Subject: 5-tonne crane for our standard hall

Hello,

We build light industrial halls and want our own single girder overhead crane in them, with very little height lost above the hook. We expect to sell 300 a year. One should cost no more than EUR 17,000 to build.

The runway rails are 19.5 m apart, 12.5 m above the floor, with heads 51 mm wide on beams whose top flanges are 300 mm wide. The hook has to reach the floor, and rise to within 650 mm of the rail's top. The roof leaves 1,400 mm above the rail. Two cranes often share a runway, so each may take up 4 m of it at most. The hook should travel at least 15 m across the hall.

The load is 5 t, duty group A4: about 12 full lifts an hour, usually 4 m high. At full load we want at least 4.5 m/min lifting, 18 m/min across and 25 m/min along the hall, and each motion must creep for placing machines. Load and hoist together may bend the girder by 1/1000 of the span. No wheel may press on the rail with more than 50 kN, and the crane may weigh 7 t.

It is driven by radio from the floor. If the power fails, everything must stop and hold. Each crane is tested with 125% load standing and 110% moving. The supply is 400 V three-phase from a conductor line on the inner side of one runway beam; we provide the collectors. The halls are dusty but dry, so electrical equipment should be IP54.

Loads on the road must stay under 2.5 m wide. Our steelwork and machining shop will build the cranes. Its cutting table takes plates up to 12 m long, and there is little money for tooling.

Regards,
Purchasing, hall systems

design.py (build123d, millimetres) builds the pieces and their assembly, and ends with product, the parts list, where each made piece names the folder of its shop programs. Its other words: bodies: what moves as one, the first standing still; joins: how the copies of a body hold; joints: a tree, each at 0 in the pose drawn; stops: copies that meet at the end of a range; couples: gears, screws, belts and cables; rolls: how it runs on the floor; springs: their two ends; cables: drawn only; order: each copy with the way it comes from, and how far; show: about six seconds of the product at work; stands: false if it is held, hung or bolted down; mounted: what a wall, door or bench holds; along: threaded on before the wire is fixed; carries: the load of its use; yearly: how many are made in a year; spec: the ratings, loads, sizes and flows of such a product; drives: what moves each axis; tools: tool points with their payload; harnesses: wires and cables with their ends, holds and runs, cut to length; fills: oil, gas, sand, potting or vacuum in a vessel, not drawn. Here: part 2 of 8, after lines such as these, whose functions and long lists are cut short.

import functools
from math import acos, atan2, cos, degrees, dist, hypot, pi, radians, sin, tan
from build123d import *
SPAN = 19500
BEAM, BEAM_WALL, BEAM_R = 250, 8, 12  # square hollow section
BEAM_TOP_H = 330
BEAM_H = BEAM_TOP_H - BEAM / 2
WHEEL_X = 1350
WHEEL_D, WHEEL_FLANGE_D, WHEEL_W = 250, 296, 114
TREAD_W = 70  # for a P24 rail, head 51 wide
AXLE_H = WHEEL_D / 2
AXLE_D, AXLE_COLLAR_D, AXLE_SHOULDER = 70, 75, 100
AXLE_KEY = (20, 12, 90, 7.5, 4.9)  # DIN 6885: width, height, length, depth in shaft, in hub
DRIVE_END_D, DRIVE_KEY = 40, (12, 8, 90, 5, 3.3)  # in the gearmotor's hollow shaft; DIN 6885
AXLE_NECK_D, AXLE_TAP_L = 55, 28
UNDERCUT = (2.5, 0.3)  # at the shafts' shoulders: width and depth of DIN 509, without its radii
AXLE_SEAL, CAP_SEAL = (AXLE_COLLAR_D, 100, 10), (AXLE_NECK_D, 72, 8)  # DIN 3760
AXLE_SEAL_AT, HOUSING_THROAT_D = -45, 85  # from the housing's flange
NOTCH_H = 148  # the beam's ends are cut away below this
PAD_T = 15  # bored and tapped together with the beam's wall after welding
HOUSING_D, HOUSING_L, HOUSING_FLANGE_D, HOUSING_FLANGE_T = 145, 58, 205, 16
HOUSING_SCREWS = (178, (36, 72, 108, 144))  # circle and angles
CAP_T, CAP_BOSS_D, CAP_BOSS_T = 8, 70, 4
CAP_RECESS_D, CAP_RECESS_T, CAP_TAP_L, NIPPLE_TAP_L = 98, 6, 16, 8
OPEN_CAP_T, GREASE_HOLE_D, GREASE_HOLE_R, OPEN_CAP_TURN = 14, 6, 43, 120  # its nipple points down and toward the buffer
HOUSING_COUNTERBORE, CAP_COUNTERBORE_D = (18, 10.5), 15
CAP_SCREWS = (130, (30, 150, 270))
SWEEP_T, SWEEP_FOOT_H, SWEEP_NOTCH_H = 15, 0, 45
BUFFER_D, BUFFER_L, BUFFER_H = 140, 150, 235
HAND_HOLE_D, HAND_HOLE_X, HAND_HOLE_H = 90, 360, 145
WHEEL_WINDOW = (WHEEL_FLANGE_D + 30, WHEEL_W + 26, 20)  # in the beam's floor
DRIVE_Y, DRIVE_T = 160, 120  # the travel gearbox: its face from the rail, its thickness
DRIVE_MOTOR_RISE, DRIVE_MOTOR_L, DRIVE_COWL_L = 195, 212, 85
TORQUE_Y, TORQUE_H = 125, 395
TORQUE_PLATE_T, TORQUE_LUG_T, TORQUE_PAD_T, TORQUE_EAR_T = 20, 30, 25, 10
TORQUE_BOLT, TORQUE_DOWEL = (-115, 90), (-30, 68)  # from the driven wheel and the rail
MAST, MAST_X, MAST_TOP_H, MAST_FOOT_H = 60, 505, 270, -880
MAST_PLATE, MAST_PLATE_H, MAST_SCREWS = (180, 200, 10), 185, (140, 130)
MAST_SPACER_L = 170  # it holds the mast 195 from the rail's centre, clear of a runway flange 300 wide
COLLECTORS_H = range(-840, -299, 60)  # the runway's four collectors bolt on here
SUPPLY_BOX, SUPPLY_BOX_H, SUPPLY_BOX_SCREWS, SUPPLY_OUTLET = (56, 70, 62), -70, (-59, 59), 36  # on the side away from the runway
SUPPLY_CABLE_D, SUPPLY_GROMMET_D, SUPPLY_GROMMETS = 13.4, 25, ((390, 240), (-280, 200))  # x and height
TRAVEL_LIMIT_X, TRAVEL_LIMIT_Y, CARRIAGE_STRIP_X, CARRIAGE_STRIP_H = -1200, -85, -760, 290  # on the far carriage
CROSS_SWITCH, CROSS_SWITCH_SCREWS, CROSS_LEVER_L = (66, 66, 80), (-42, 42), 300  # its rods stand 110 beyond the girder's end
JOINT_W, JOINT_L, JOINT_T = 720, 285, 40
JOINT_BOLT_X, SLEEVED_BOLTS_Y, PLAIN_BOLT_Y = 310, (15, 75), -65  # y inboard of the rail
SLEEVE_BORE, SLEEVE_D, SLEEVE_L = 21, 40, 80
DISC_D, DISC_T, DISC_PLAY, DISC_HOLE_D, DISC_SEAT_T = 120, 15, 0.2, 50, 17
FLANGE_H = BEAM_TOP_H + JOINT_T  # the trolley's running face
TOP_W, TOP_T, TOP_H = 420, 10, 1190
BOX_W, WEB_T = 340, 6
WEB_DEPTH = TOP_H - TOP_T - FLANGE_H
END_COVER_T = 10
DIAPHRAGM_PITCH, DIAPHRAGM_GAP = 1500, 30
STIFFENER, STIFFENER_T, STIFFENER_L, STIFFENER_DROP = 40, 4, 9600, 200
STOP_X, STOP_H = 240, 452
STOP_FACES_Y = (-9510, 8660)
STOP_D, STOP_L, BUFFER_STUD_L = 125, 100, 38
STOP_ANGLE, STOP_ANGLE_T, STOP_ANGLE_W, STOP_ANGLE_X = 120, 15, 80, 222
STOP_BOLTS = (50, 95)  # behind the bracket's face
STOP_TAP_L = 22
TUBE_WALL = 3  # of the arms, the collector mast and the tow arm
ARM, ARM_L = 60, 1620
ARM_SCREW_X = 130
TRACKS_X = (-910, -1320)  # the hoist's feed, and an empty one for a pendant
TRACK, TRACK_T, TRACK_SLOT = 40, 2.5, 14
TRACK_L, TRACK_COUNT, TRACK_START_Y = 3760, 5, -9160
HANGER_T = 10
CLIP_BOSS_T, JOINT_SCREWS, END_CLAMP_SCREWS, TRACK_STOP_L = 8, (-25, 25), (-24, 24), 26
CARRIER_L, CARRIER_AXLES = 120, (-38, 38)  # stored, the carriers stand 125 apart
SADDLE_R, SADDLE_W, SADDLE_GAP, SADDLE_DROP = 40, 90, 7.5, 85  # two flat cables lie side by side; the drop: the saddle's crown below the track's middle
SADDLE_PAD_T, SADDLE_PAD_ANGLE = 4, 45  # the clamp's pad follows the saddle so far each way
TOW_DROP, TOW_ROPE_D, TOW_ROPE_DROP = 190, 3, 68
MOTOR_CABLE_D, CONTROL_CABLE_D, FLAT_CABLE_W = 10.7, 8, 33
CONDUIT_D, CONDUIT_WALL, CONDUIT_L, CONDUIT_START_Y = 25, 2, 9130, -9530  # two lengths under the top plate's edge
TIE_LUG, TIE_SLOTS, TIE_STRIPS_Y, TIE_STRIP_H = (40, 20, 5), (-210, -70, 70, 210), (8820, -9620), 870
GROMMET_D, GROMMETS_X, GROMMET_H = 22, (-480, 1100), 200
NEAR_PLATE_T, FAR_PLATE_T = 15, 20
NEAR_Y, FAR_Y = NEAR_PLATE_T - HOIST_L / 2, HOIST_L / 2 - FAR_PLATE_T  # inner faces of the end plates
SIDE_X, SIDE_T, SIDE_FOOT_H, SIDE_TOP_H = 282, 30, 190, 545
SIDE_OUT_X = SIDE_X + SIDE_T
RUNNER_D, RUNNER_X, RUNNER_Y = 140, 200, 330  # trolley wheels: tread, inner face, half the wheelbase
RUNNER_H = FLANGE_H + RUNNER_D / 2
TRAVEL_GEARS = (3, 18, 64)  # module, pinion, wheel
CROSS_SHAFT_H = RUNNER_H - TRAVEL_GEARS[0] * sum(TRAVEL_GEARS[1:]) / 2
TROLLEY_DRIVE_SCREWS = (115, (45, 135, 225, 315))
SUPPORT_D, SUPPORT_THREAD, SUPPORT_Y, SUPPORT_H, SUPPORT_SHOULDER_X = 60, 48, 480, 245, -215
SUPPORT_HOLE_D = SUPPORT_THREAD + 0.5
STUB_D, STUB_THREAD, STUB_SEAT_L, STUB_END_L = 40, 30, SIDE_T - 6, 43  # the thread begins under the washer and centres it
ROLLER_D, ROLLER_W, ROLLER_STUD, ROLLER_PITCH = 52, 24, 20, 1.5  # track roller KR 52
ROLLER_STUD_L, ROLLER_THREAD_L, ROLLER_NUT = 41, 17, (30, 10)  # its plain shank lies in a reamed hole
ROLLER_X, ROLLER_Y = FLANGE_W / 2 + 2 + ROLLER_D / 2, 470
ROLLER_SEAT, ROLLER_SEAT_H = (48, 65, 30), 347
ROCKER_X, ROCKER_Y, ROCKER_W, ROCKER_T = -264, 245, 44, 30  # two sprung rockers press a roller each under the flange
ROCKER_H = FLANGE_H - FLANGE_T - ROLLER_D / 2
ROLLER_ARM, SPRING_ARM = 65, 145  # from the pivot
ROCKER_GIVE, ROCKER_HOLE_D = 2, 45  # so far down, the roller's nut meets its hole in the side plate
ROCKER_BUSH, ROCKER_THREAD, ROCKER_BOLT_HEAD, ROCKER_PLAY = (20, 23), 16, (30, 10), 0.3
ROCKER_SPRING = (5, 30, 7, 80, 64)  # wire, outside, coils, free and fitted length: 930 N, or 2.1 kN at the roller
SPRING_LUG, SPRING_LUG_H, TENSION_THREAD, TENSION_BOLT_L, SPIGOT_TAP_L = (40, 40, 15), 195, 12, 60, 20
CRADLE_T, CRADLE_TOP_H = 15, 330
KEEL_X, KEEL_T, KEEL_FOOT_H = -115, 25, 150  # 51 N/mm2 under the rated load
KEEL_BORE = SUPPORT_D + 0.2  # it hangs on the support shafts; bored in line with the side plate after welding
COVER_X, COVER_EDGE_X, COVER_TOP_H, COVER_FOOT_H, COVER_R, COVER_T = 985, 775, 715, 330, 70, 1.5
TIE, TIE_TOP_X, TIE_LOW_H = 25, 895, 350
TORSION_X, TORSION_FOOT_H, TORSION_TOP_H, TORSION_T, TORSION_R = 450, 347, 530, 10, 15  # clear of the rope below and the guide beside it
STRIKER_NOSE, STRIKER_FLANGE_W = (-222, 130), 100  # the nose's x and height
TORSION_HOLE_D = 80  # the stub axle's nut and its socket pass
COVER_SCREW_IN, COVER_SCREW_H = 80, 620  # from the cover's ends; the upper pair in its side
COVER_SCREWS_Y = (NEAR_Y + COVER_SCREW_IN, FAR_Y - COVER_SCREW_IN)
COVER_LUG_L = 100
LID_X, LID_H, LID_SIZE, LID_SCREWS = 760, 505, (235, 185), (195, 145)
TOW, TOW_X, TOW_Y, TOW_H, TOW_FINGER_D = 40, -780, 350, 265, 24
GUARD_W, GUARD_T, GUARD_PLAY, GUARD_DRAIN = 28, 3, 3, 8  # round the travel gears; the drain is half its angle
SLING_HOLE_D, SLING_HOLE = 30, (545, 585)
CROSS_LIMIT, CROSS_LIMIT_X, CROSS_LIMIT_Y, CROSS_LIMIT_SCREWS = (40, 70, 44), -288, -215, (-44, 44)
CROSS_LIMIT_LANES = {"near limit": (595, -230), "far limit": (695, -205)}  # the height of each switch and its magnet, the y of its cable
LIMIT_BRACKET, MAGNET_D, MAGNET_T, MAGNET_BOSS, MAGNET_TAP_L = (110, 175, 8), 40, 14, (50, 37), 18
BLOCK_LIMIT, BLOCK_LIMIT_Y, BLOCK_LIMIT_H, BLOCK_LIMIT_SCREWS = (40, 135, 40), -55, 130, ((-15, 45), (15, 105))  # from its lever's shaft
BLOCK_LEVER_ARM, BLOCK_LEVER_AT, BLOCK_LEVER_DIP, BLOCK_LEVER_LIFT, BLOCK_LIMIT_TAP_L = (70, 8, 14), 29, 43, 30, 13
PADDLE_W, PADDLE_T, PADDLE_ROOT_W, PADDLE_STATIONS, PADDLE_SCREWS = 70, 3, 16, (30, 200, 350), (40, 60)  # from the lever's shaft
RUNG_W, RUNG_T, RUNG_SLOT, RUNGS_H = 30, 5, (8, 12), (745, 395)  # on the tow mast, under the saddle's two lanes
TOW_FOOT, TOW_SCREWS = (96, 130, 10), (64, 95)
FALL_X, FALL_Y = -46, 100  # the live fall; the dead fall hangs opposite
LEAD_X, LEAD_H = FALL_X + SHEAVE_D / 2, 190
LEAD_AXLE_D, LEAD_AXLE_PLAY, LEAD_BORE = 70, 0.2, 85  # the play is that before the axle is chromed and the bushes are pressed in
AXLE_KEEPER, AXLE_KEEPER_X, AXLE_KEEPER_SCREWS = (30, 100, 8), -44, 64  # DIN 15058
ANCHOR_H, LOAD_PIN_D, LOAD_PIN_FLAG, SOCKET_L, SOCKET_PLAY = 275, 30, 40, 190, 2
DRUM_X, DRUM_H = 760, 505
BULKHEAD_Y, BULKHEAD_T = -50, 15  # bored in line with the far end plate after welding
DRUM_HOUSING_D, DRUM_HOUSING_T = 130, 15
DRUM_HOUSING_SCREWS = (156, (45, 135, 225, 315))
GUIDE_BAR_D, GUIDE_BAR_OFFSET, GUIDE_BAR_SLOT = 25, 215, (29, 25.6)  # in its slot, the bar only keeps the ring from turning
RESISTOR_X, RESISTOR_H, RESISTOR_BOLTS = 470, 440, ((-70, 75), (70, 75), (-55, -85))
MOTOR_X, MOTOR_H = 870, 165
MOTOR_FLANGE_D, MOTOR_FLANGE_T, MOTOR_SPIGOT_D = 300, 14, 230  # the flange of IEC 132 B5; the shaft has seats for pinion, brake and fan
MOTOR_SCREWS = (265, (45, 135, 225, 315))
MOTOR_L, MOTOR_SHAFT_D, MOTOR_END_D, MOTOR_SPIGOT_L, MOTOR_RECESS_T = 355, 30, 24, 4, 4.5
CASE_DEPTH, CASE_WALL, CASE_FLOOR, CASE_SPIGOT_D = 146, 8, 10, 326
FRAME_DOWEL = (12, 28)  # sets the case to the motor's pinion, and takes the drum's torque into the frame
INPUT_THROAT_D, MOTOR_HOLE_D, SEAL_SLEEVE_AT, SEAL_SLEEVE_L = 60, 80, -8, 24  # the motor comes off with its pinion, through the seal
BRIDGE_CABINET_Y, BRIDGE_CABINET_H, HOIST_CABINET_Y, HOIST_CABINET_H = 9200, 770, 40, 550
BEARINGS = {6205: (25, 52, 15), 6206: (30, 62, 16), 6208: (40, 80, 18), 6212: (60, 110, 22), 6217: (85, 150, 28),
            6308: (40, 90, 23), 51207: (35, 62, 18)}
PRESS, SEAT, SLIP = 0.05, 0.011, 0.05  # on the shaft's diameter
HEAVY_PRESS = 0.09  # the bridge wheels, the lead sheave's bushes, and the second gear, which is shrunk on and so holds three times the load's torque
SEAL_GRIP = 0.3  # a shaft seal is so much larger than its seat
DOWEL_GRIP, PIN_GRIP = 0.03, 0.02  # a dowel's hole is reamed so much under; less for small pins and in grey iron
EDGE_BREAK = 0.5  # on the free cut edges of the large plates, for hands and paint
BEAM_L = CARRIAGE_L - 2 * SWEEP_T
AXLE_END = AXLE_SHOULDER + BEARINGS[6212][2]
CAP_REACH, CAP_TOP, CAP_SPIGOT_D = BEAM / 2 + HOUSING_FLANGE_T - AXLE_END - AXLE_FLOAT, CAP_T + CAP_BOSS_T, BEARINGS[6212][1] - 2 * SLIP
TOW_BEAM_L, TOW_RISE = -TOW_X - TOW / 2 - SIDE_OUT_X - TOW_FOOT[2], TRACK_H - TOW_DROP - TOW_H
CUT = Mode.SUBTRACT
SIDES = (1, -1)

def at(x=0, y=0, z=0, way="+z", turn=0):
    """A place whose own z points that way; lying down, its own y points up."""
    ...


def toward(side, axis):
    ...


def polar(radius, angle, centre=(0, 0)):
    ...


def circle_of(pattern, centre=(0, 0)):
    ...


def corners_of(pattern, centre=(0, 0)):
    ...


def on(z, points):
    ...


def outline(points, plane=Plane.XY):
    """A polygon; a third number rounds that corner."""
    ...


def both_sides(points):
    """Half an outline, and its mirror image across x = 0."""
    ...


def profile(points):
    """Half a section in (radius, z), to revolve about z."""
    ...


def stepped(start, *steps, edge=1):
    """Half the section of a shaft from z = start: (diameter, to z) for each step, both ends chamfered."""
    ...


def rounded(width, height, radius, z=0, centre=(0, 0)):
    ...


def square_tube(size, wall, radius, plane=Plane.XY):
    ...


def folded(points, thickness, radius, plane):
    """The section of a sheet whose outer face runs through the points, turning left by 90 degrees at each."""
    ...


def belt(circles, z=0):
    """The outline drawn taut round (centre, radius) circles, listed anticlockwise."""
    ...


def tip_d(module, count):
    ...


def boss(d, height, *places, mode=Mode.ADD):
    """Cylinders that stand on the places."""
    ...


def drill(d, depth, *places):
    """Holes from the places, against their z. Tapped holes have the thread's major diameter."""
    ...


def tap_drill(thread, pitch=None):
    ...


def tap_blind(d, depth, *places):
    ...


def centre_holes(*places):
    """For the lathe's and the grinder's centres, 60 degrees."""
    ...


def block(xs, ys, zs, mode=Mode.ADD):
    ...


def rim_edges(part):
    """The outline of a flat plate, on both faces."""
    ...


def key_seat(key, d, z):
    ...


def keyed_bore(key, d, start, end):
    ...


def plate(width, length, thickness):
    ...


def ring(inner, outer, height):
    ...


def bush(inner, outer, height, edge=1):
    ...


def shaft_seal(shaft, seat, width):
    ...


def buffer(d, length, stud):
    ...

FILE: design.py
def make_diaphragm():
    # hangs from the top plate, clear of the tension flange and notched for the stiffeners
    half, upper, lower = BOX_W / 2 - WEB_T, 10 - STIFFENER_DROP, -STIFFENER_DROP - STIFFENER - 10
    notch = half - STIFFENER - 10
    with BuildPart() as part:
        extrude(outline(both_sides([(half - 20, 0), (half, -20), (half, upper), (notch, upper, 8), (notch, lower, 8), (half, lower),
                                    (half, DIAPHRAGM_GAP - WEB_DEPTH)])), WEB_T)
        extrude(rounded(160, 380, 70, centre=(0, -500)), WEB_T, mode=CUT)
    return part.part


def angle_section(leg, wall):
    return outline([(0, 0), (leg, 0), (leg, wall), (wall, wall), (wall, leg), (0, leg)])


def make_web_stiffener():
    with BuildPart() as part:
        extrude(angle_section(STIFFENER, STIFFENER_T), STIFFENER_L / 2, both=True)
    return part.part


def joint_bolts():
    return [(s * JOINT_BOLT_X, y) for s in SIDES for y in (PLAIN_BOLT_Y, *SLEEVED_BOLTS_Y)]


def near_stop_holes():
    bracket = STOP_FACES_Y[0] - STOP_L + SPAN / 2
    return [(s * STOP_ANGLE_X, bracket - back) for s in SIDES for back in STOP_BOLTS]


def make_joint_plate():
    with BuildPart() as part:
        block((-JOINT_W / 2, JOINT_W / 2), (-BEAM / 2, JOINT_L - BEAM / 2), (0, JOINT_T))
        drill(22, JOINT_T, *on(JOINT_T, joint_bolts()))
        boss(DISC_D, DISC_SEAT_T, mode=CUT)
        drill(12, STOP_TAP_L, *on(JOINT_T, near_stop_holes()))
        drill(10.3, STOP_TAP_L + 6, *on(JOINT_T, near_stop_holes()))
    return part.part


def make_end_cover():
    with BuildPart() as part:
        extrude(outline(both_sides([(JOINT_W / 2, 0), (TOP_W / 2, TOP_H - FLANGE_H)])), END_COVER_T)
        _, flanks, top = rim_edges(part).group_by(Axis.Y)
        chamfer([*flanks, top.sort_by(Axis.Z)[-1]], EDGE_BREAK)
    return part.part


def make_bolt_sleeve():
    return bush(SLEEVE_BORE, SLEEVE_D, SLEEVE_L)


def stop_bracket_holes(hand):
    return [*(at(back, 0, 0, "-y") for back in STOP_BOLTS), at(0, STOP_H - FLANGE_H, hand * (STOP_X - STOP_ANGLE_X), "-x")]


def stop_bracket(hand):
    with BuildPart() as part:
        extrude(angle_section(STOP_ANGLE, STOP_ANGLE_T), STOP_ANGLE_W / 2, both=True)
        drill(13.5, STOP_ANGLE_T, *stop_bracket_holes(hand))
    return part.part


def make_right_stop_bracket():
    return stop_bracket(1)


def make_left_stop_bracket():
    return stop_bracket(-1)


def make_trolley_buffer():
    return buffer(STOP_D, STOP_L, 12)


# ================================================================ end carriages (+y is inboard)
def carriage_beam(driven):
    """driven: the end, +1 or -1, that carries the gearmotor."""
    half, axle = BEAM / 2, AXLE_H - BEAM_H
    with BuildPart() as part:
        extrude(square_tube(BEAM, BEAM_WALL, BEAM_R, Plane.YZ), BEAM_L / 2, both=True)
        for end in SIDES:
            block((end * WHEEL_X, end * BEAM_L / 2), (-half, half), (-half, NOTCH_H - BEAM_H), CUT)
            extrude(rounded(*WHEEL_WINDOW, -half, (end * WHEEL_X, 0)), BEAM_WALL, mode=CUT)
            drill(HOUSING_D, BEAM, at(end * WHEEL_X, half, axle, "+y"))
            drill(10, BEAM, *[at(x, half, z, "+y") for x, z in circle_of(HOUSING_SCREWS, (end * WHEEL_X, axle))])
            drill(HAND_HOLE_D, BEAM_WALL, at(end * HAND_HOLE_X, half, HAND_HOLE_H - BEAM_H, "+y"))
        drill(22, BEAM_WALL, *on(half, joint_bolts()), (driven * (WHEEL_X + TORQUE_BOLT[0]), TORQUE_BOLT[1], half))
        drill(GROMMET_D, BEAM_WALL, *[at(driven * x, half, GROMMET_H - BEAM_H, "+y") for x in GROMMETS_X])
        drill(16, BEAM_WALL, (driven * (WHEEL_X + TORQUE_DOWEL[0]), TORQUE_DOWEL[1], half))
    return part.part


def make_near_carriage_beam():
    return carriage_beam(1)


def supply_grommets():
    """In the far beam's side: beside the mast, and under the cabinet."""
    return [at(-x, BEAM / 2, h - BEAM_H, "+y") for x, h in SUPPLY_GROMMETS]


def mast_holes():
    return [at(x, BEAM / 2, z, "+y") for x, z in corners_of(MAST_SCREWS, (-MAST_X, MAST_PLATE_H - BEAM_H))]


def travel_limit_holes():
    return [at(x - TRAVEL_LIMIT_X, TRAVEL_LIMIT_Y, BEAM / 2) for x in CROSS_SWITCH_SCREWS]


def make_far_carriage_beam():
    with BuildPart() as part:
        add(carriage_beam(-1))
        drill(8, BEAM_WALL, *mast_holes())
        drill(6, BEAM_WALL, *travel_limit_holes())
        drill(SUPPLY_GROMMET_D, BEAM_WALL, *supply_grommets())
    return part.part


def bearing_pad_outline():
    return outline(both_sides([(125, NOTCH_H - AXLE_H), (125, 130, 30)]))


def make_bearing_pad():
    # doubles the beam's wall over each wheel bearing
    with BuildPart() as part:
        extrude(bearing_pad_outline(), PAD_T)
        Hole(HOUSING_D / 2)
        drill(10, PAD_T, *on(PAD_T, circle_of(HOUSING_SCREWS)))
    return part.part


def make_sweep_plate():
    # closes the beam, carries the buffer and is notched above the rail
    with BuildPart() as part:
        extrude(outline(both_sides([(55, SWEEP_NOTCH_H, 8), (85, SWEEP_FOOT_H, 8), (BEAM / 2, SWEEP_FOOT_H, 8), (BEAM / 2, BEAM_TOP_H, 4)])), SWEEP_T)
        drill(16, SWEEP_T, (0, BUFFER_H, SWEEP_T))
    return part.part


def make_shear_disc():
    with BuildPart() as part:
        boss(DISC_D - DISC_PLAY, DISC_T)
        chamfer(part.edges().sort_by(Axis.Z)[-1], 1.5)
        Hole(DISC_HOLE_D / 2)  # welded round this hole
    return part.part


def make_bridge_buffer():
    return buffer(BUFFER_D, BUFFER_L, 16)


def wheel_recess():
    """The cast hollow in each side of the wheel, with its draft."""
    return [(58, WHEEL_W / 2), (62, 22, 8), (96, 22, 8), (102, WHEEL_W / 2)]


def wheel_flange():
    return [(WHEEL_FLANGE_D / 2, WHEEL_W / 2, 4), (WHEEL_FLANGE_D / 2, TREAD_W / 2 + 4, 5), (WHEEL_D / 2, TREAD_W / 2, 5)]


def make_bridge_wheel():
    side = [(AXLE_D / 2, WHEEL_W / 2 - 2), (AXLE_D / 2 + 1, WHEEL_W / 2), *wheel_recess(), *wheel_flange()]
    with BuildPart() as part:
        revolve(profile([*side, *((r, -z, *rest) for r, z, *rest in side[::-1])]), Axis.Z)
        keyed_bore(AXLE_KEY, AXLE_D, -WHEEL_W / 2, WHEEL_W / 2)
    return part.part


def undercut(d, shoulder):
    """The last of a seat that runs down to a shoulder."""
    width, depth = UNDERCUT
    return [(d / 2, shoulder + width), (d / 2 - depth, shoulder + width), (d / 2 - depth, shoulder)]


def bearing_journal():
    """Each end of an axle is listed from the outside toward the wheel, in (radius, distance from the wheel's middle)."""
    seat = BEARINGS[6212][0] + SEAT
    return [(seat / 2 - 1, AXLE_END), (seat / 2, AXLE_END - 2), *undercut(seat, AXLE_SHOULDER)]


def axle_outboard():
    return [*bearing_journal(), (AXLE_COLLAR_D / 2 - 1.5, AXLE_SHOULDER), (AXLE_COLLAR_D / 2, AXLE_SHOULDER - 4), (AXLE_COLLAR_D / 2, WHEEL_W / 2)]


def axle_inboard():
    spacer, seat = (AXLE_D - SLIP) / 2, AXLE_D + HEAVY_PRESS
    return [*bearing_journal(), (spacer - 1, AXLE_SHOULDER), (spacer, AXLE_SHOULDER - 2), (spacer, WHEEL_W / 2), (seat / 2, WHEEL_W / 2 - 2),
            *undercut(seat, -WHEEL_W / 2)]


def axle_drive_end():
    end, seat, neck = DRIVE_Y + DRIVE_T, DRIVE_END_D - SEAT, AXLE_NECK_D / 2
    return [(seat / 2 - 1, end), (seat / 2, end - 2), *undercut(seat, DRIVE_Y - 2), (neck - 1.5, DRIVE_Y - 2), (neck, DRIVE_Y - 6), (neck, AXLE_END)]


def axle(inboard):
    points = [*inboard, *((r, -z) for r, z in axle_outboard()[::-1])]
    with BuildPart() as part:
        revolve(profile([(0, points[0][1]), *points, (0, -AXLE_END)]), Axis.Z)
        key_seat(AXLE_KEY, AXLE_D, 0)
    return part.part


def make_idle_axle():
    with BuildPart() as part:
        add(axle(axle_inboard()))
        centre_holes(at(z=AXLE_END))
    return part.part


def make_driven_axle():
    with BuildPart() as part:
        add(axle([*axle_drive_end(), *axle_inboard()]))
        key_seat(DRIVE_KEY, DRIVE_END_D, DRIVE_Y + DRIVE_T / 2)
        drill(12, AXLE_TAP_L, (0, 0, DRIVE_Y + DRIVE_T))
        drill(10.3, AXLE_TAP_L + 6, (0, 0, DRIVE_Y + DRIVE_T))
    return part.part


def make_wheel_spacer():
    return bush(AXLE_D, AXLE_COLLAR_D, AXLE_SHOULDER - WHEEL_W / 2, 0.8)


def housing_bore():
    """From the cap's face: the bearing's seat, the seal's seat and the throat."""
    seat, seal, shoulder = (BEARINGS[6212][1] - SEAT) / 2, AXLE_SEAL[1] / 2, AXLE_SHOULDER - BEAM / 2
    return [(seat + 1, HOUSING_FLANGE_T), (seat, HOUSING_FLANGE_T - 2), (seat, shoulder), (seal + 0.8, shoulder), (seal, shoulder - 2),
            (seal, AXLE_SEAL_AT), (HOUSING_THROAT_D / 2, AXLE_SEAL_AT), (HOUSING_THROAT_D / 2, -HOUSING_L)]


def make_bearing_housing():
    top = HOUSING_FLANGE_T
    with BuildPart() as part:
        revolve(stepped(-HOUSING_L, (HOUSING_D - SLIP, 0), (HOUSING_FLANGE_D, top), edge=1.5), Axis.Z)
        revolve(profile([(0, top), *housing_bore(), (0, -HOUSING_L)]), Axis.Z, mode=CUT)
        drill(11, top, *on(top, circle_of(HOUSING_SCREWS)))
        drill(*HOUSING_COUNTERBORE, *on(top, circle_of(HOUSING_SCREWS)))
        drill(8, CAP_TAP_L, *on(top, circle_of(CAP_SCREWS)))
        drill(6.8, CAP_TAP_L + 4, *on(top, circle_of(CAP_SCREWS)))
    return part.part


def bearing_cap(*steps):
    with BuildPart() as part:
        revolve(stepped(-CAP_REACH, (CAP_SPIGOT_D, 0), *steps), Axis.Z)
        boss(CAP_RECESS_D, CAP_RECESS_T, (0, 0, -CAP_REACH), mode=CUT)
        drill(9, CAP_T, *on(CAP_T, circle_of(CAP_SCREWS)))
    return part.part


def make_closed_bearing_cap():
    with BuildPart() as part:
        add(bearing_cap((HOUSING_FLANGE_D, CAP_T), (CAP_BOSS_D, CAP_TOP)))
        Hole(4.5)
        drill(10, NIPPLE_TAP_L, (0, 0, CAP_TOP))
    return part.part


def nipple_hole(place):
    drill(10, NIPPLE_TAP_L, place)
    drill(tap_drill(10, 1), NIPPLE_TAP_L + 3, place)


def cap_grease_ways():
    """Depth and mouth: in from the rim, and across from the recess beside the bearing."""
    middle, floor = OPEN_CAP_T / 2, CAP_RECESS_T - CAP_REACH
    return [(HOUSING_FLANGE_D / 2 - GREASE_HOLE_R, at(0, HOUSING_FLANGE_D / 2, middle, "+y")), (middle - floor, at(0, GREASE_HOLE_R, floor, "-z"))]


def make_open_bearing_cap():
    # the gearbox covers its face, so it is greased through its rim
    with BuildPart() as part:
        add(bearing_cap((HOUSING_FLANGE_D, OPEN_CAP_T)))
        Hole(AXLE_NECK_D / 2 + 1)
        boss(*CAP_SEAL[1:], (0, 0, CAP_RECESS_T - CAP_REACH), mode=CUT)
        drill(CAP_COUNTERBORE_D, OPEN_CAP_T - CAP_T, *on(OPEN_CAP_T, circle_of(CAP_SCREWS)))
        for depth, place in cap_grease_ways():
            drill(GREASE_HOLE_D, depth, place)
        nipple_hole(cap_grease_ways()[0][1])
    return part.part


def make_axle_seal():
    return shaft_seal(*AXLE_SEAL)


def make_cap_seal():
    return shaft_seal(*CAP_SEAL)


def make_axle_end_washer():
    return ring(13.5, 70, 6)


def make_torque_plate():
    ear = TORQUE_LUG_T / 2 + TORQUE_PAD_T + TORQUE_EAR_T + 10
    with BuildPart() as part:
        extrude(outline([(-150, 45, 10), (0, 45, 10), (0, 92, 10), (ear, 92, 10), (ear, 156, 5), (-150, 156, 10)]), TORQUE_PLATE_T / 2, both=True)
        drill(22, TORQUE_PLATE_T, (*TORQUE_BOLT, TORQUE_PLATE_T / 2))
        drill(16 - DOWEL_GRIP, TORQUE_PLATE_T, (*TORQUE_DOWEL, TORQUE_PLATE_T / 2))
    return part.part


def make_torque_ear():
    with BuildPart() as part:
        extrude(outline(both_sides([(28, BEAM_TOP_H + TORQUE_PLATE_T - TORQUE_H), (28, 28, 16)])), TORQUE_EAR_T)
        Hole(8.5)
    return part.part


def make_torque_pad():
    return ring(16.5, 50, TORQUE_PAD_T)


def finned(body_d, fin_d, count, z, centre=(0, 0)):
    with BuildSketch(Plane.XY.offset(z)) as sketch:
        with Locations(centre):
            Circle(body_d / 2)
            with PolarLocations(body_d / 2, count):
                Rectangle(fin_d - body_d, 4)
    return sketch.sketch


def make_bridge_gearmotor():
    # flat gearbox on the axle, with a lug for the torque bracket
    lug = (TORQUE_H - AXLE_H, TORQUE_Y - DRIVE_Y)
    with BuildPart() as part:
        with BuildSketch():
            with Locations((0, 100)):
                Ellipse(175, 220)
        extrude(amount=DRIVE_T)
        fillet(part.edges().filter_by(GeomType.ELLIPSE), 22)
        extrude(outline([(lug[0] - 28, 5), (lug[0] - 28, lug[1] - 28, 20), (lug[0] + 28, lug[1] - 28, 20), (lug[0] + 28, 5)], Plane.YZ),
                TORQUE_LUG_T / 2, both=True)
        drill(18, TORQUE_LUG_T, at(TORQUE_LUG_T / 2, *lug, "+x"))
        drill(70.6, DRIVE_T, (0, 0, DRIVE_T))
    return part.part


def make_bridge_motor():
    box = Plane(at(60, 0, DRIVE_MOTOR_L / 2 + 8, "+x"))
    with BuildPart() as part:
        boss(170, 16)
        extrude(finned(136, 158, 24, 16), DRIVE_MOTOR_L - 16)
        extrude(box * rounded(96, 110, 10, -20), 39)
        extrude(box * rounded(110, 124, 16, 19), 44)  # terminal box and its lid
        extrude(box * rounded(116, 130, 18, 63), 12)
        fillet(part.edges().group_by(Axis.X)[-1], 5)
        extrude(box * rounded(70, 76, 8, 75), -2, mode=CUT)
        boss(10, 3, *[box.location * place for place in on(75, corners_of((88, 102)))])
    return part.part


def make_bridge_motor_cowl():
    # over brake and fan
    with BuildPart() as part:
        boss(178, DRIVE_COWL_L)
        fillet(part.edges().sort_by(Axis.Z)[-1], 18)
        for radius in (20, 38, 56):
            add(Pos(0, 0, DRIVE_COWL_L - 3) * ring(2 * radius, 2 * radius + 20, 3), mode=CUT)
    return part.part


def make_bridge_gearmotor_hub():
    with BuildPart() as part:
        boss(70, DRIVE_T + 4, (0, 0, -2))
        keyed_bore(DRIVE_KEY, DRIVE_END_D, -2, DRIVE_T + 2)
    return part.part


def make_collector_plate():
    with BuildPart() as part:
        extrude(rounded(*MAST_PLATE[:2], 8), MAST_PLATE[2])
        drill(9, MAST_PLATE[2], *on(MAST_PLATE[2], corners_of(MAST_SCREWS)))
    return part.part


def collector_holes():
    return [at(0, MAST / 2, h - MAST_FOOT_H, "+y") for h in COLLECTORS_H]


def supply_box_holes():
    return [at(0, -MAST / 2, SUPPLY_BOX_H + h - MAST_FOOT_H, "-y") for h in SUPPLY_BOX_SCREWS]


def make_mast_spacer():
    with BuildPart() as part:
        extrude(square_tube(MAST, TUBE_WALL, 2 * TUBE_WALL), MAST_SPACER_L)
    return part.part


def make_collector_mast():
    with BuildPart() as part:
        extrude(square_tube(MAST, TUBE_WALL, 2 * TUBE_WALL), MAST_TOP_H - MAST_FOOT_H)
        drill(13.5, MAST, *collector_holes())
        drill(5, TUBE_WALL, *supply_box_holes())
    return part.part


def make_supply_box():
    # the collectors' leads plug in from below
    width, height, depth = SUPPLY_BOX
    with BuildPart() as part:
        extrude(rounded(24, 2 * SUPPLY_BOX_SCREWS[1] + 14, 6), 3)
        extrude(rounded(width, height, 6), depth)
        fillet(part.edges().group_by(Axis.Z)[-1], 3)
        boss(26, 18, at(0, height / 2, SUPPLY_OUTLET, "+y"))
        boss(40, 16, at(0, -height / 2, depth - 26, "-y"))
        drill(32, 14, at(0, -height / 2 - 16, depth - 26, "-y"))
        drill(5.5, 3, *[(0, y, 3) for y in SUPPLY_BOX_SCREWS])
    return part.part


def make_travel_limit_switch():
    width, length, height = CROSS_SWITCH
    with BuildPart() as part:
        extrude(rounded(40, length + 34, 6), 6)
        extrude(rounded(width, length, 8), height - 14)
        boss(36, height)
        drill(12.2, 30, (0, 0, height))
        drill(6.6, 6, *[(0, y, 6) for y in CROSS_SWITCH_SCREWS])
    return part.part


def make_travel_limit_cross():
    # a striker on the building's wall turns it on by 90 degrees to slow the travel, and a second one to stop it
    top = CROSS_SWITCH[2]
    with BuildPart() as part:
        revolve(stepped(top - 30, (12, top + 1), (32, top + 26)), Axis.Z)
        boss(6, CROSS_LEVER_L, at(-CROSS_LEVER_L / 2, 0, top + 10, "+x"), at(0, -CROSS_LEVER_L / 2, top + 18, "+y"))
    return part.part


# ================================================================ festoon (tracks and carriers: z along the track, y up)
def arm_drillings():
    """Diameter and places; the screws' heads pass through the upper wall"""
    screws, hangers = [TOP_W / 2 - s * ARM_SCREW_X for s in SIDES], [TOP_W / 2 - x for x in TRACKS_X]
    return [(11, [at(0, -ARM / 2, z, "-y") for z in screws]), (9, [at(0, -ARM / 2, z, "-y") for z in hangers]),
            (18, [at(0, ARM / 2, z, "+y") for z in screws + hangers])]


def make_festoon_arm():
    with BuildPart() as part:
        extrude(square_tube(ARM, TUBE_WALL, 2 * TUBE_WALL), ARM_L)
        for d, places in arm_drillings():
            drill(d, TUBE_WALL, *places)
    return part.part


def make_c_track():
    with BuildPart() as part:
        extrude(square_tube(TRACK, TRACK_T, 4), TRACK_L)
        block((-TRACK_SLOT / 2, TRACK_SLOT / 2), (-TRACK, 0), (0, TRACK_L), CUT)
    return part.part


def track_clip(length, top, screws):
    """Screws through the bosses on its outer side clamp the track."""
    half = TRACK / 2
    with BuildPart() as part:
        extrude(outline(both_sides([(half + 3, half + top, 2), (half + 3, -half - 3, 5)])), length / 2, both=True)
        boss(14, CLIP_BOSS_T, *[at(half, 0, z, "+x") for z in screws])
        extrude(rounded(TRACK, TRACK, 4), length / 2, both=True, mode=CUT)
        block((-10, 10), (-TRACK, 0), (-length, length), CUT)
        drill(6, CLIP_BOSS_T, *clip_holes(screws))
    return part.part


def clip_holes(screws):
    return [at(TRACK / 2 + CLIP_BOSS_T, 0, z, "+x") for z in screws]


def make_track_hanger():
    with BuildPart() as part:
        add(track_clip(ARM, HANGER_T, [0]))
        drill(8, HANGER_T, at(0, TRACK / 2 + HANGER_T, 0, "+y"))
    return part.part


def make_track_joint():
    return track_clip(100, 3, JOINT_SCREWS)


def jack_holes(screws):
    """Screws up through the slot bear on the track's roof, and jam a block on its lips."""
    return [at(0, TRACK_T - TRACK / 2, z, "-y") for z in screws]


def track_block(length, screws):
    inside = TRACK - 2 * TRACK_T
    with BuildPart() as part:
        extrude(rounded(inside, inside, 2), length / 2, both=True)
        drill(6, inside, *jack_holes(screws))
    return part.part


def make_track_stop():
    return track_block(TRACK_STOP_L, [0])


def saddle(length=CARRIER_L):
    """The plate through the track's slot, with the cable saddle and its clamp under it."""
    half, centre = SADDLE_W / 2, at(-SADDLE_W / 2, -SADDLE_DROP - SADDLE_R, 0, "+x")
    with BuildPart() as part:
        block((-2, 2), (-60, 8), (-length / 2, length / 2))
        block((-half - 4, half + 4), (-SADDLE_DROP - SADDLE_R, -60), (-10, 10))
        block((-half, half), (-SADDLE_DROP - SADDLE_R, SADDLE_GAP + SADDLE_PAD_T / 2 - SADDLE_DROP), (-10, 10), CUT)
        with BuildSketch(Plane(centre)):
            with BuildLine(mode=Mode.PRIVATE) as pad:
                CenterArc((0, 0), SADDLE_R + SADDLE_GAP + SADDLE_PAD_T / 2, -SADDLE_PAD_ANGLE, 2 * SADDLE_PAD_ANGLE)
            SlotArc(pad.edge(), SADDLE_PAD_T)
        extrude(amount=SADDLE_W)
        boss(2 * SADDLE_R, SADDLE_W, centre)
        block((-half, half), (-SADDLE_DROP - 2 * SADDLE_R, -SADDLE_DROP - SADDLE_R), (-SADDLE_R, SADDLE_R), CUT)
        drill(TOW_ROPE_D + 0.2, 20, (0, -TOW_ROPE_DROP, 10))
    return part.part


def make_cable_carrier():
    axle, reach = TRACK_T - TRACK / 2 + 17.25, TRACK / 2 - TRACK_T - 0.3
    with BuildPart() as part:
        add(saddle())
        boss(10, 2 * reach, *[at(-reach, axle, z, "+x") for z in CARRIER_AXLES])
        boss(34.5, 8, *[at(x, axle, z, "+x") for z in CARRIER_AXLES for x in (-16, 8)])
        boss(26, 2, *[at(x, axle, z, "+x") for z in CARRIER_AXLES for x in (-reach, reach - 2)])
    return part.part


def make_tow_carrier():
    with BuildPart() as part:
        add(make_cable_carrier())
        block((-3, 3), (-TOW_DROP - 45, -SADDLE_DROP - SADDLE_R), (-25, 25))
        block((-3, 3), (-TOW_DROP - 30, -TOW_DROP + 30), (-12.1, 12.1), CUT)
    return part.part


def make_end_clamp():
    with BuildPart() as part:
        add(saddle(20))
        add(track_block(70, END_CLAMP_SCREWS))
    return part.part


def make_conduit():
    return ring(CONDUIT_D - 2 * CONDUIT_WALL, CONDUIT_D, CONDUIT_L)


def make_conduit_bush():
    with BuildPart() as part:
        revolve(stepped(-15, (CONDUIT_D - 2 * CONDUIT_WALL + 2 * SEAL_GRIP, 0), (CONDUIT_D - 1, 4)), Axis.Z)
        Hole(5.5)
    return part.part


def slotted_bar(slots):
    """Stands on its edge y = 0; a cable tie passes each slot."""
    width, height, thickness = TIE_LUG
    with BuildPart() as part:
        extrude(outline(both_sides([(slots[-1] + width / 2, 0), (slots[-1] + width / 2, height, 5)])), thickness / 2, both=True)
        for x in slots:
            extrude(rounded(width - 16, 7, 3, centre=(x, height - 8.5)), thickness / 2, both=True, mode=CUT)
    return part.part


def make_tie_strip():
    return slotted_bar(TIE_SLOTS)


def make_tie_lug():
    return slotted_bar([0])


def grommet(hole, cable, wall=BEAM_WALL):
    seat, lip, bore = hole / 2, hole / 2 + 2, cable / 2 + 0.15
    with BuildPart() as part:
        revolve(profile([(bore, 3), (lip, 3, 2), (lip, 0), (seat, 0), (seat, -wall), (lip, -wall), (seat - 1, -wall - 4), (bore, -wall - 4)]), Axis.Z)
    return part.part


def make_grommet():
    return grommet(GROMMET_D, MOTOR_CABLE_D)


def make_supply_grommet():
    return grommet(SUPPLY_GROMMET_D, SUPPLY_CABLE_D)


def make_tow_foot():
    with BuildPart() as part:
        extrude(rounded(*TOW_FOOT[:2], 8), TOW_FOOT[2])
        drill(11, TOW_FOOT[2], *on(TOW_FOOT[2], corners_of(TOW_SCREWS)))
    return part.part


def tow_beam_vents():
    """For galvanising, at both ends."""
    return [at(0, -TOW / 2, z, "-y") for z in (20, TOW_BEAM_L - 20)]


def make_tow_beam():
    with BuildPart() as part:
        extrude(square_tube(TOW, TUBE_WALL, 2 * TUBE_WALL), TOW_BEAM_L)
        drill(10, TUBE_WALL, *tow_beam_vents())
    return part.part


def tow_mast_drillings():
    return [(16.5, at(TOW / 2, 0, TOW_RISE, "+x")), (TOW_FINGER_D + 0.25, at(-TOW / 2, 0, TOW_RISE, "-x"))]


def make_tow_mast():
    with BuildPart() as part:
        extrude(square_tube(TOW, TUBE_WALL, 2 * TUBE_WALL, Plane.XY.offset(-30)), TOW_RISE + 60)
        for d, place in tow_mast_drillings():
            drill(d, TUBE_WALL, place)
    return part.part


def make_cable_rung():
    # each flat cable is tied through the slots at its two edges
    middle, root = TRACKS_X[0] - TOW_X, TOW / 2 - 2 * TUBE_WALL
    tip = middle - SADDLE_W / 2 - RUNG_W / 2
    with BuildPart() as part:
        extrude(outline([(root, -RUNG_W / 2), (root, RUNG_W / 2), (tip, RUNG_W / 2, 5), (tip, -RUNG_W / 2, 5)]), RUNG_T)
        for edge in (-1, 0, 1):
            extrude(rounded(*RUNG_SLOT, 3, centre=(middle + edge * SADDLE_W / 2, 0)), RUNG_T, mode=CUT)
    return part.part


def make_tow_finger():
    with BuildPart() as part:
        revolve(stepped(-TOW - 24, (16, -TOW - 2), (13, TUBE_WALL - TOW), (TOW_FINGER_D - SLIP, TOW_X - TRACKS_X[0] + 20), edge=1.5), Axis.Z)
    return part.part


# ================================================================ trolley frame (side plates in y and height, cross plates in x and height)
def stub_holes(z=SIDE_T, way="+z"):
    return [at(s * RUNNER_Y, RUNNER_H, z, way) for s in SIDES]


def support_holes():
    return [(s * SUPPORT_Y, SUPPORT_H, SIDE_T) for s in SIDES]

def cross_bearing_seat(inner_face):
    return at(-RUNNER_Y, CROSS_SHAFT_H, SIDE_T * (inner_face > 0), toward(inner_face, "z"))


def side_plate(shape, inner_face):
    """What both side plates share; inner_face is +1 if their upper face looks at the girder."""
    _, outer, width = BEARINGS[6205]
    with BuildPart() as part:
        extrude(outline(shape), SIDE_T)
        drill(STUB_D, SIDE_T, *stub_holes())
        drill(SUPPORT_HOLE_D, SIDE_T, *support_holes())
        for s in SIDES:
            extrude(rounded(ROLLER_SEAT[1], 132, 10, centre=(s * ROLLER_Y, ROLLER_SEAT_H + 13)), SIDE_T, mode=CUT)
        drill(outer - 6, SIDE_T, cross_bearing_seat(inner_face))
        drill(outer - SEAT, width, cross_bearing_seat(inner_face))
    return part.part


def counter_side_threads():
    return {8: on(SIDE_T, circle_of(TROLLEY_DRIVE_SCREWS, (-RUNNER_Y, CROSS_SHAFT_H))), 10: on(SIDE_T, corners_of(TOW_SCREWS, (TOW_Y, TOW_H))),
            ROCKER_THREAD: on(SIDE_T, [(s * ROCKER_Y, ROCKER_H) for s in SIDES])}


def make_drum_side_plate():
    with BuildPart() as part:
        add(side_plate([(NEAR_Y, SIDE_FOOT_H), (FAR_Y, SIDE_FOOT_H), (FAR_Y, SIDE_TOP_H), (NEAR_Y, SIDE_TOP_H)], -1))
        extrude(rounded(350, 44, 20, centre=(205, 315)), SIDE_T, mode=CUT)  # the rope passes
    return part.part


def rocker_holes():
    nut_stop = ROCKER_H - ROLLER_NUT[0] / 2 / cos(radians(30)) - ROCKER_GIVE
    return [(s * (ROCKER_Y - ROLLER_ARM), nut_stop + ROCKER_HOLE_D / 2, SIDE_T) for s in SIDES]


def make_counter_side_plate():
    with BuildPart() as part:
        add(side_plate(both_sides([(-NEAR_Y, SIDE_FOOT_H), (-NEAR_Y, SIDE_TOP_H)]), 1))
        extrude(rounded(280, 110, 40, centre=(HOIST_CABINET_Y, 430)), SIDE_T, mode=CUT)  # lightening and sling hole
        drill(ROCKER_HOLE_D, SIDE_T, *rocker_holes())
        for thread, places in counter_side_threads().items():
            drill(thread, SIDE_T, *places)
    return part.part


def end_plate_crown():
    """The upper outline of both end plates, from the cover to the nose that meets the buffers."""
    nose, clear = STOP_X - 15, FLANGE_H + 15
    return [(COVER_X, COVER_TOP_H, COVER_R), (COVER_EDGE_X, COVER_TOP_H), (480, 695, 30), (415, 590, 30), (nose, 558, 20),
            (nose, clear, 10), (SIDE_X, clear, 10)]


def make_near_end_plate():
    with BuildPart() as part:
        extrude(outline([*end_plate_crown(), (SIDE_X, 110, 40), (590, 210, 60), (770, COVER_FOOT_H, 60), (COVER_X, COVER_FOOT_H - 10, 10)]), NEAR_PLATE_T)
        extrude(outline([(355, 290, 15), (375, 175, 15), (560, 240, 15), (560, 300, 15)]), NEAR_PLATE_T, mode=CUT)
        extrude(rounded(170, 130, 25, centre=(LID_X, LID_H)), NEAR_PLATE_T, mode=CUT)  # to set the limit cams
        chamfer(part.edges().filter_by(Axis.Z, reverse=True), EDGE_BREAK)
        drill(6, NEAR_PLATE_T, *on(NEAR_PLATE_T, corners_of(LID_SCREWS, (LID_X, LID_H))))
        drill(13.5, NEAR_PLATE_T, *[(RESISTOR_X + x, RESISTOR_H + h, NEAR_PLATE_T) for x, h in RESISTOR_BOLTS])
    return part.part


def behind_case(*points):
    return on(FAR_PLATE_T, [(DRUM_X - x, DRUM_H + y) for x, y in points])


def far_end_threads():
    """For the gear case and the motor."""
    return behind_case(*CASE_BOLTS) + on(FAR_PLATE_T, circle_of(MOTOR_SCREWS, (MOTOR_X, MOTOR_H)))


def make_far_end_plate():
    motor, lobe = (MOTOR_X, MOTOR_H), MOTOR_FLANGE_D / 2
    with BuildPart() as part:
        extrude(outline([*end_plate_crown(), (SIDE_X, SIDE_FOOT_H), (490, SIDE_FOOT_H, 40), (660, MOTOR_H - lobe, 100),
                         (MOTOR_X + lobe, MOTOR_H - lobe, lobe - 5), (MOTOR_X + lobe, 260, 100), (COVER_X, COVER_FOOT_H)]), FAR_PLATE_T)
        chamfer(rim_edges(part), EDGE_BREAK)
        drill(CASE_SPIGOT_D, FAR_PLATE_T, (DRUM_X, DRUM_H, FAR_PLATE_T))
        drill(12, FAR_PLATE_T, *far_end_threads())
        drill(8, FAR_PLATE_T, *behind_case(*CASE_LUGS))
        drill(FRAME_DOWEL[0], FAR_PLATE_T, *behind_case(CASE_DOWELS[0]))
        drill(SLING_HOLE_D, FAR_PLATE_T, (*SLING_HOLE, FAR_PLATE_T))
        drill(MOTOR_SPIGOT_D, MOTOR_RECESS_T, (*motor, FAR_PLATE_T))  # IEC 132 B5
        drill(MOTOR_HOLE_D, FAR_PLATE_T, (*motor, FAR_PLATE_T))
        drill(11, FAR_PLATE_T, (DRUM_X - GUIDE_BAR_OFFSET, DRUM_H, FAR_PLATE_T))
    return part.part


def make_bulkhead():
    # carries the drum's free end; notched for the tie bars
    top, side, under = COVER_TOP_H - 12, COVER_X - 10, COVER_TOP_H - COVER_T - TIE
    inner = COVER_X - COVER_T - TIE
    with BuildPart() as part:
        extrude(outline([(SIDE_OUT_X, SIDE_FOOT_H + 10), (SIDE_OUT_X, SIDE_TOP_H - 10), (COVER_EDGE_X + 20, top), (TIE_TOP_X - TIE / 2, top),
                         (TIE_TOP_X - TIE / 2, under), (TIE_TOP_X + TIE / 2, under), (TIE_TOP_X + TIE / 2, top), (side, top, 60),
                         (side, TIE_LOW_H + TIE / 2), (inner, TIE_LOW_H + TIE / 2), (inner, TIE_LOW_H - TIE / 2), (700, TIE_LOW_H - TIE / 2)]), BULKHEAD_T)
        drill(DRUM_HOUSING_D, BULKHEAD_T, (DRUM_X, DRUM_H, BULKHEAD_T))
        drill(10, BULKHEAD_T, *on(BULKHEAD_T, circle_of(DRUM_HOUSING_SCREWS, (DRUM_X, DRUM_H))))
        drill(11, BULKHEAD_T, (DRUM_X - GUIDE_BAR_OFFSET, DRUM_H, BULKHEAD_T))
        drill(SLING_HOLE_D, BULKHEAD_T, (*SLING_HOLE, BULKHEAD_T))
    return part.part


def make_torsion_box():
    # a channel that the side plate closes; it takes the drum's torque from the far end plate to the bulkhead
    corners = [(SIDE_OUT_X, TORSION_FOOT_H), (TORSION_X, TORSION_FOOT_H), (TORSION_X, TORSION_TOP_H), (SIDE_OUT_X, TORSION_TOP_H)]
    with BuildPart() as part:
        extrude(folded(corners, TORSION_T, TORSION_R, Plane.XZ.offset(-FAR_Y)), FAR_Y - BULKHEAD_Y)
        drill(TORSION_HOLE_D, TORSION_T, at(TORSION_X, RUNNER_Y, RUNNER_H, "+x"))
    return part.part


def make_tie_bar():
    with BuildPart() as part:
        block((-TIE / 2, TIE / 2), (NEAR_Y, FAR_Y), (-TIE, 0))
        drill(6, TIE, *[(0, y, 0) for y in COVER_SCREWS_Y])
    return part.part


def make_cover_lug():
    with BuildPart() as part:
        block((-TIE / 2, TIE / 2), (-COVER_SCREW_IN, COVER_LUG_L - COVER_SCREW_IN), (-TIE, 0))
        drill(6, TIE, (0, 0, 0))
    return part.part


def keeper_threads():
    return [(LEAD_X + AXLE_KEEPER_X, LEAD_H + s * AXLE_KEEPER_SCREWS / 2, CRADLE_T) for s in SIDES]


def make_cross_plate():
    foot = LEAD_H - 65
    with BuildPart() as part:
        extrude(outline([(KEEL_X, CRADLE_TOP_H), (KEEL_X, KEEL_FOOT_H + 10), (LEAD_X - 70, foot, 50), (LEAD_X + 70, foot, 50),
                         (SIDE_X, SIDE_FOOT_H + 10), (SIDE_X, CRADLE_TOP_H)]), CRADLE_T)
        drill(LEAD_AXLE_D, CRADLE_T, (LEAD_X, LEAD_H, CRADLE_T))
        drill(LOAD_PIN_D, CRADLE_T, (-FALL_X, ANCHOR_H, CRADLE_T))
        drill(10, CRADLE_T, *keeper_threads())
    return part.part


def make_anchor_plate():
    with BuildPart() as part:
        block((KEEL_X, SIDE_X), (ANCHOR_H - 48, CRADLE_TOP_H), (0, CRADLE_T))
        drill(LOAD_PIN_D, CRADLE_T, (-FALL_X, ANCHOR_H, CRADLE_T))
        drill(10, CRADLE_T, (LOAD_PIN_FLAG - FALL_X, ANCHOR_H, CRADLE_T))
    return part.part


def keel_bores():
    return [(s * SUPPORT_Y, SUPPORT_H, KEEL_T) for s in SIDES]


def make_keel_plate():
    with BuildPart() as part:
        extrude(outline(both_sides([(-NEAR_Y, KEEL_FOOT_H, 40), (-NEAR_Y, CRADLE_TOP_H, 60)])), KEEL_T)
        drill(KEEL_BORE, KEEL_T, *keel_bores())
        extrude(rounded(70, 110, 34, centre=(-RUNNER_Y, CROSS_SHAFT_H + 20)), KEEL_T, mode=CUT)  # a pinion passes
        tap_blind(5, BLOCK_LIMIT_TAP_L, *block_limit_screws())
    return part.part


def block_limit_screws():
    return [at(BLOCK_LIMIT_Y - u, BLOCK_LIMIT_H + v, 0, "-z") for u, v in BLOCK_LIMIT_SCREWS]


def guard_circles():
    """Inside the guard, round the wheel's teeth and the pinion's."""
    module, pinion, wheel = TRAVEL_GEARS
    return [((0, 0), tip_d(module, wheel) / 2 + GUARD_PLAY), ((0, CROSS_SHAFT_H - RUNNER_H), tip_d(module, pinion) / 2 + GUARD_PLAY)]


def make_gear_guard():
    foot = guard_circles()[1][0]
    with BuildPart() as part:
        extrude(belt([(centre, radius + GUARD_T) for centre, radius in guard_circles()]), GUARD_W)
        extrude(belt(guard_circles()), GUARD_W, mode=CUT)
        extrude(outline([foot, *(polar(60, s * GUARD_DRAIN - 90, foot) for s in SIDES)]), GUARD_W, mode=CUT)
    return part.part


def cross_limit_seats():
    """On the bracket's face, one lane above the other."""
    return [at(0, h - SIDE_TOP_H, LIMIT_BRACKET[2], turn=90) for h, _ in CROSS_LIMIT_LANES.values()]


def cross_limit_screws(z=0):
    return each(cross_limit_seats(), *[Pos(0, y, z) for y in CROSS_LIMIT_SCREWS])


def make_limit_bracket():
    width, height, thickness = LIMIT_BRACKET
    with BuildPart() as part:
        extrude(outline(both_sides([(width / 2, 0), (width / 2, height, 8)])), thickness)
        drill(6, thickness, *cross_limit_screws())
    return part.part


def make_cross_limit_switch():
    # the one magnet in its lane opens it as the trolley runs out, and closes it on the way back
    width, length, height = CROSS_LIMIT
    with BuildPart() as part:
        extrude(rounded(width - 10, length + 34, 6), 8)
        extrude(rounded(width, length, 5), height)
        drill(6.6, 8, *[(0, y, 8) for y in CROSS_LIMIT_SCREWS])
    return part.part


def make_magnet_boss():
    with BuildPart() as part:
        boss(*MAGNET_BOSS)
        tap_blind(8, MAGNET_TAP_L, (0, 0, MAGNET_BOSS[1]))
    return part.part


def make_limit_magnet():
    with BuildPart() as part:
        add(bush(9, MAGNET_D, MAGNET_T))
        drill(15, 9, (0, 0, MAGNET_T))
    return part.part


def make_far_limit_magnet():
    return make_limit_magnet()


def make_block_limit_switch():
    width, length, depth = BLOCK_LIMIT
    with BuildPart() as part:
        extrude(rounded(width, length, 4, centre=(0, (length - width) / 2)), depth)
        drill(8.2, width - 10, at(-width / 2, 0, depth / 2, "-x"))
        drill(5.5, depth, *on(depth, BLOCK_LIMIT_SCREWS))
        drill(12, depth - 15, *on(depth, BLOCK_LIMIT_SCREWS))
    return part.part


def paddle_seat():
    """Under the lever's arm."""
    return at(0, -BLOCK_LEVER_ARM[1] / 2, BLOCK_LEVER_AT, "-y", 180)


def paddle_screws(z=0):
    return [Pos(x, 0, z) for x in PADDLE_SCREWS]


def make_block_limit_lever():
    face, (length, thickness, width) = BLOCK_LIMIT[0] / 2, BLOCK_LEVER_ARM
    with BuildPart() as part:
        revolve(stepped(10 - face, (8, face + 1), (20, face + 17)), Axis.Z)
        block((-length, 0), (-thickness / 2, thickness / 2), (BLOCK_LEVER_AT - width / 2, BLOCK_LEVER_AT + width / 2))
        drill(5, thickness, *each([paddle_seat()], *paddle_screws()))
    return part.part


def make_limit_paddle():
    # hangs between the falls, across both rims of the hook sheave, which lifts it if the geared limit switch has failed
    root, shoulder, tip = PADDLE_STATIONS
    edge = [(root, PADDLE_ROOT_W / 2, 4), (shoulder, PADDLE_W / 2, 40), (tip, PADDLE_W / 2, 15)]
    with BuildPart() as part:
        extrude(outline([*edge, *((x, -y, radius) for x, y, radius in edge[::-1])]), PADDLE_T)
        drill(5.5, PADDLE_T, *paddle_screws(PADDLE_T))
    return part.part


def make_striker_plate():
    # its nose meets the buffer; below, it is the flange that takes the wheel's moment past the roller's window
    (nose, height), back, foot = STRIKER_NOSE, -SIDE_X - STRIKER_FLANGE_W, SIDE_FOOT_H
    top, chin = STOP_H + height / 2, STOP_H - height / 2
    with BuildPart() as part:
        extrude(outline([(nose, top, 5), (-SIDE_OUT_X - 15, top, 15), (back, chin, 100), (back, SUPPORT_H + 20, 60), (-SIDE_OUT_X - 15, foot, 15),
                         (-SIDE_X, foot), (-SIDE_X, chin, 20), (nose, chin, 5)]), NEAR_PLATE_T)
    return part.part


def make_roller_seat():
    with BuildPart() as part:
        add(plate(*ROLLER_SEAT))
        Hole(ROLLER_STUD / 2)
    return part.part


def rocker_spring_seat():
    return at(SPRING_ARM, -ROCKER_W / 2, 0, "-y")


def make_rocker():
    length = SPRING_ARM + ROCKER_SPRING[1] / 2
    with BuildPart() as part:
        with BuildSketch():
            SlotCenterPoint((length / 2, 0), (0, 0), ROCKER_W)
        extrude(amount=ROCKER_T / 2, both=True)
        drill(ROCKER_BUSH[1] - DOWEL_GRIP, ROCKER_T, (0, 0, ROCKER_T / 2))
        drill(ROLLER_STUD, ROCKER_T, (ROLLER_ARM, 0, ROCKER_T / 2))
        tap_blind(TENSION_THREAD, SPIGOT_TAP_L, rocker_spring_seat())
    return part.part


def make_rocker_bush():
    return bush(*ROCKER_BUSH, ROCKER_T, 0.5)
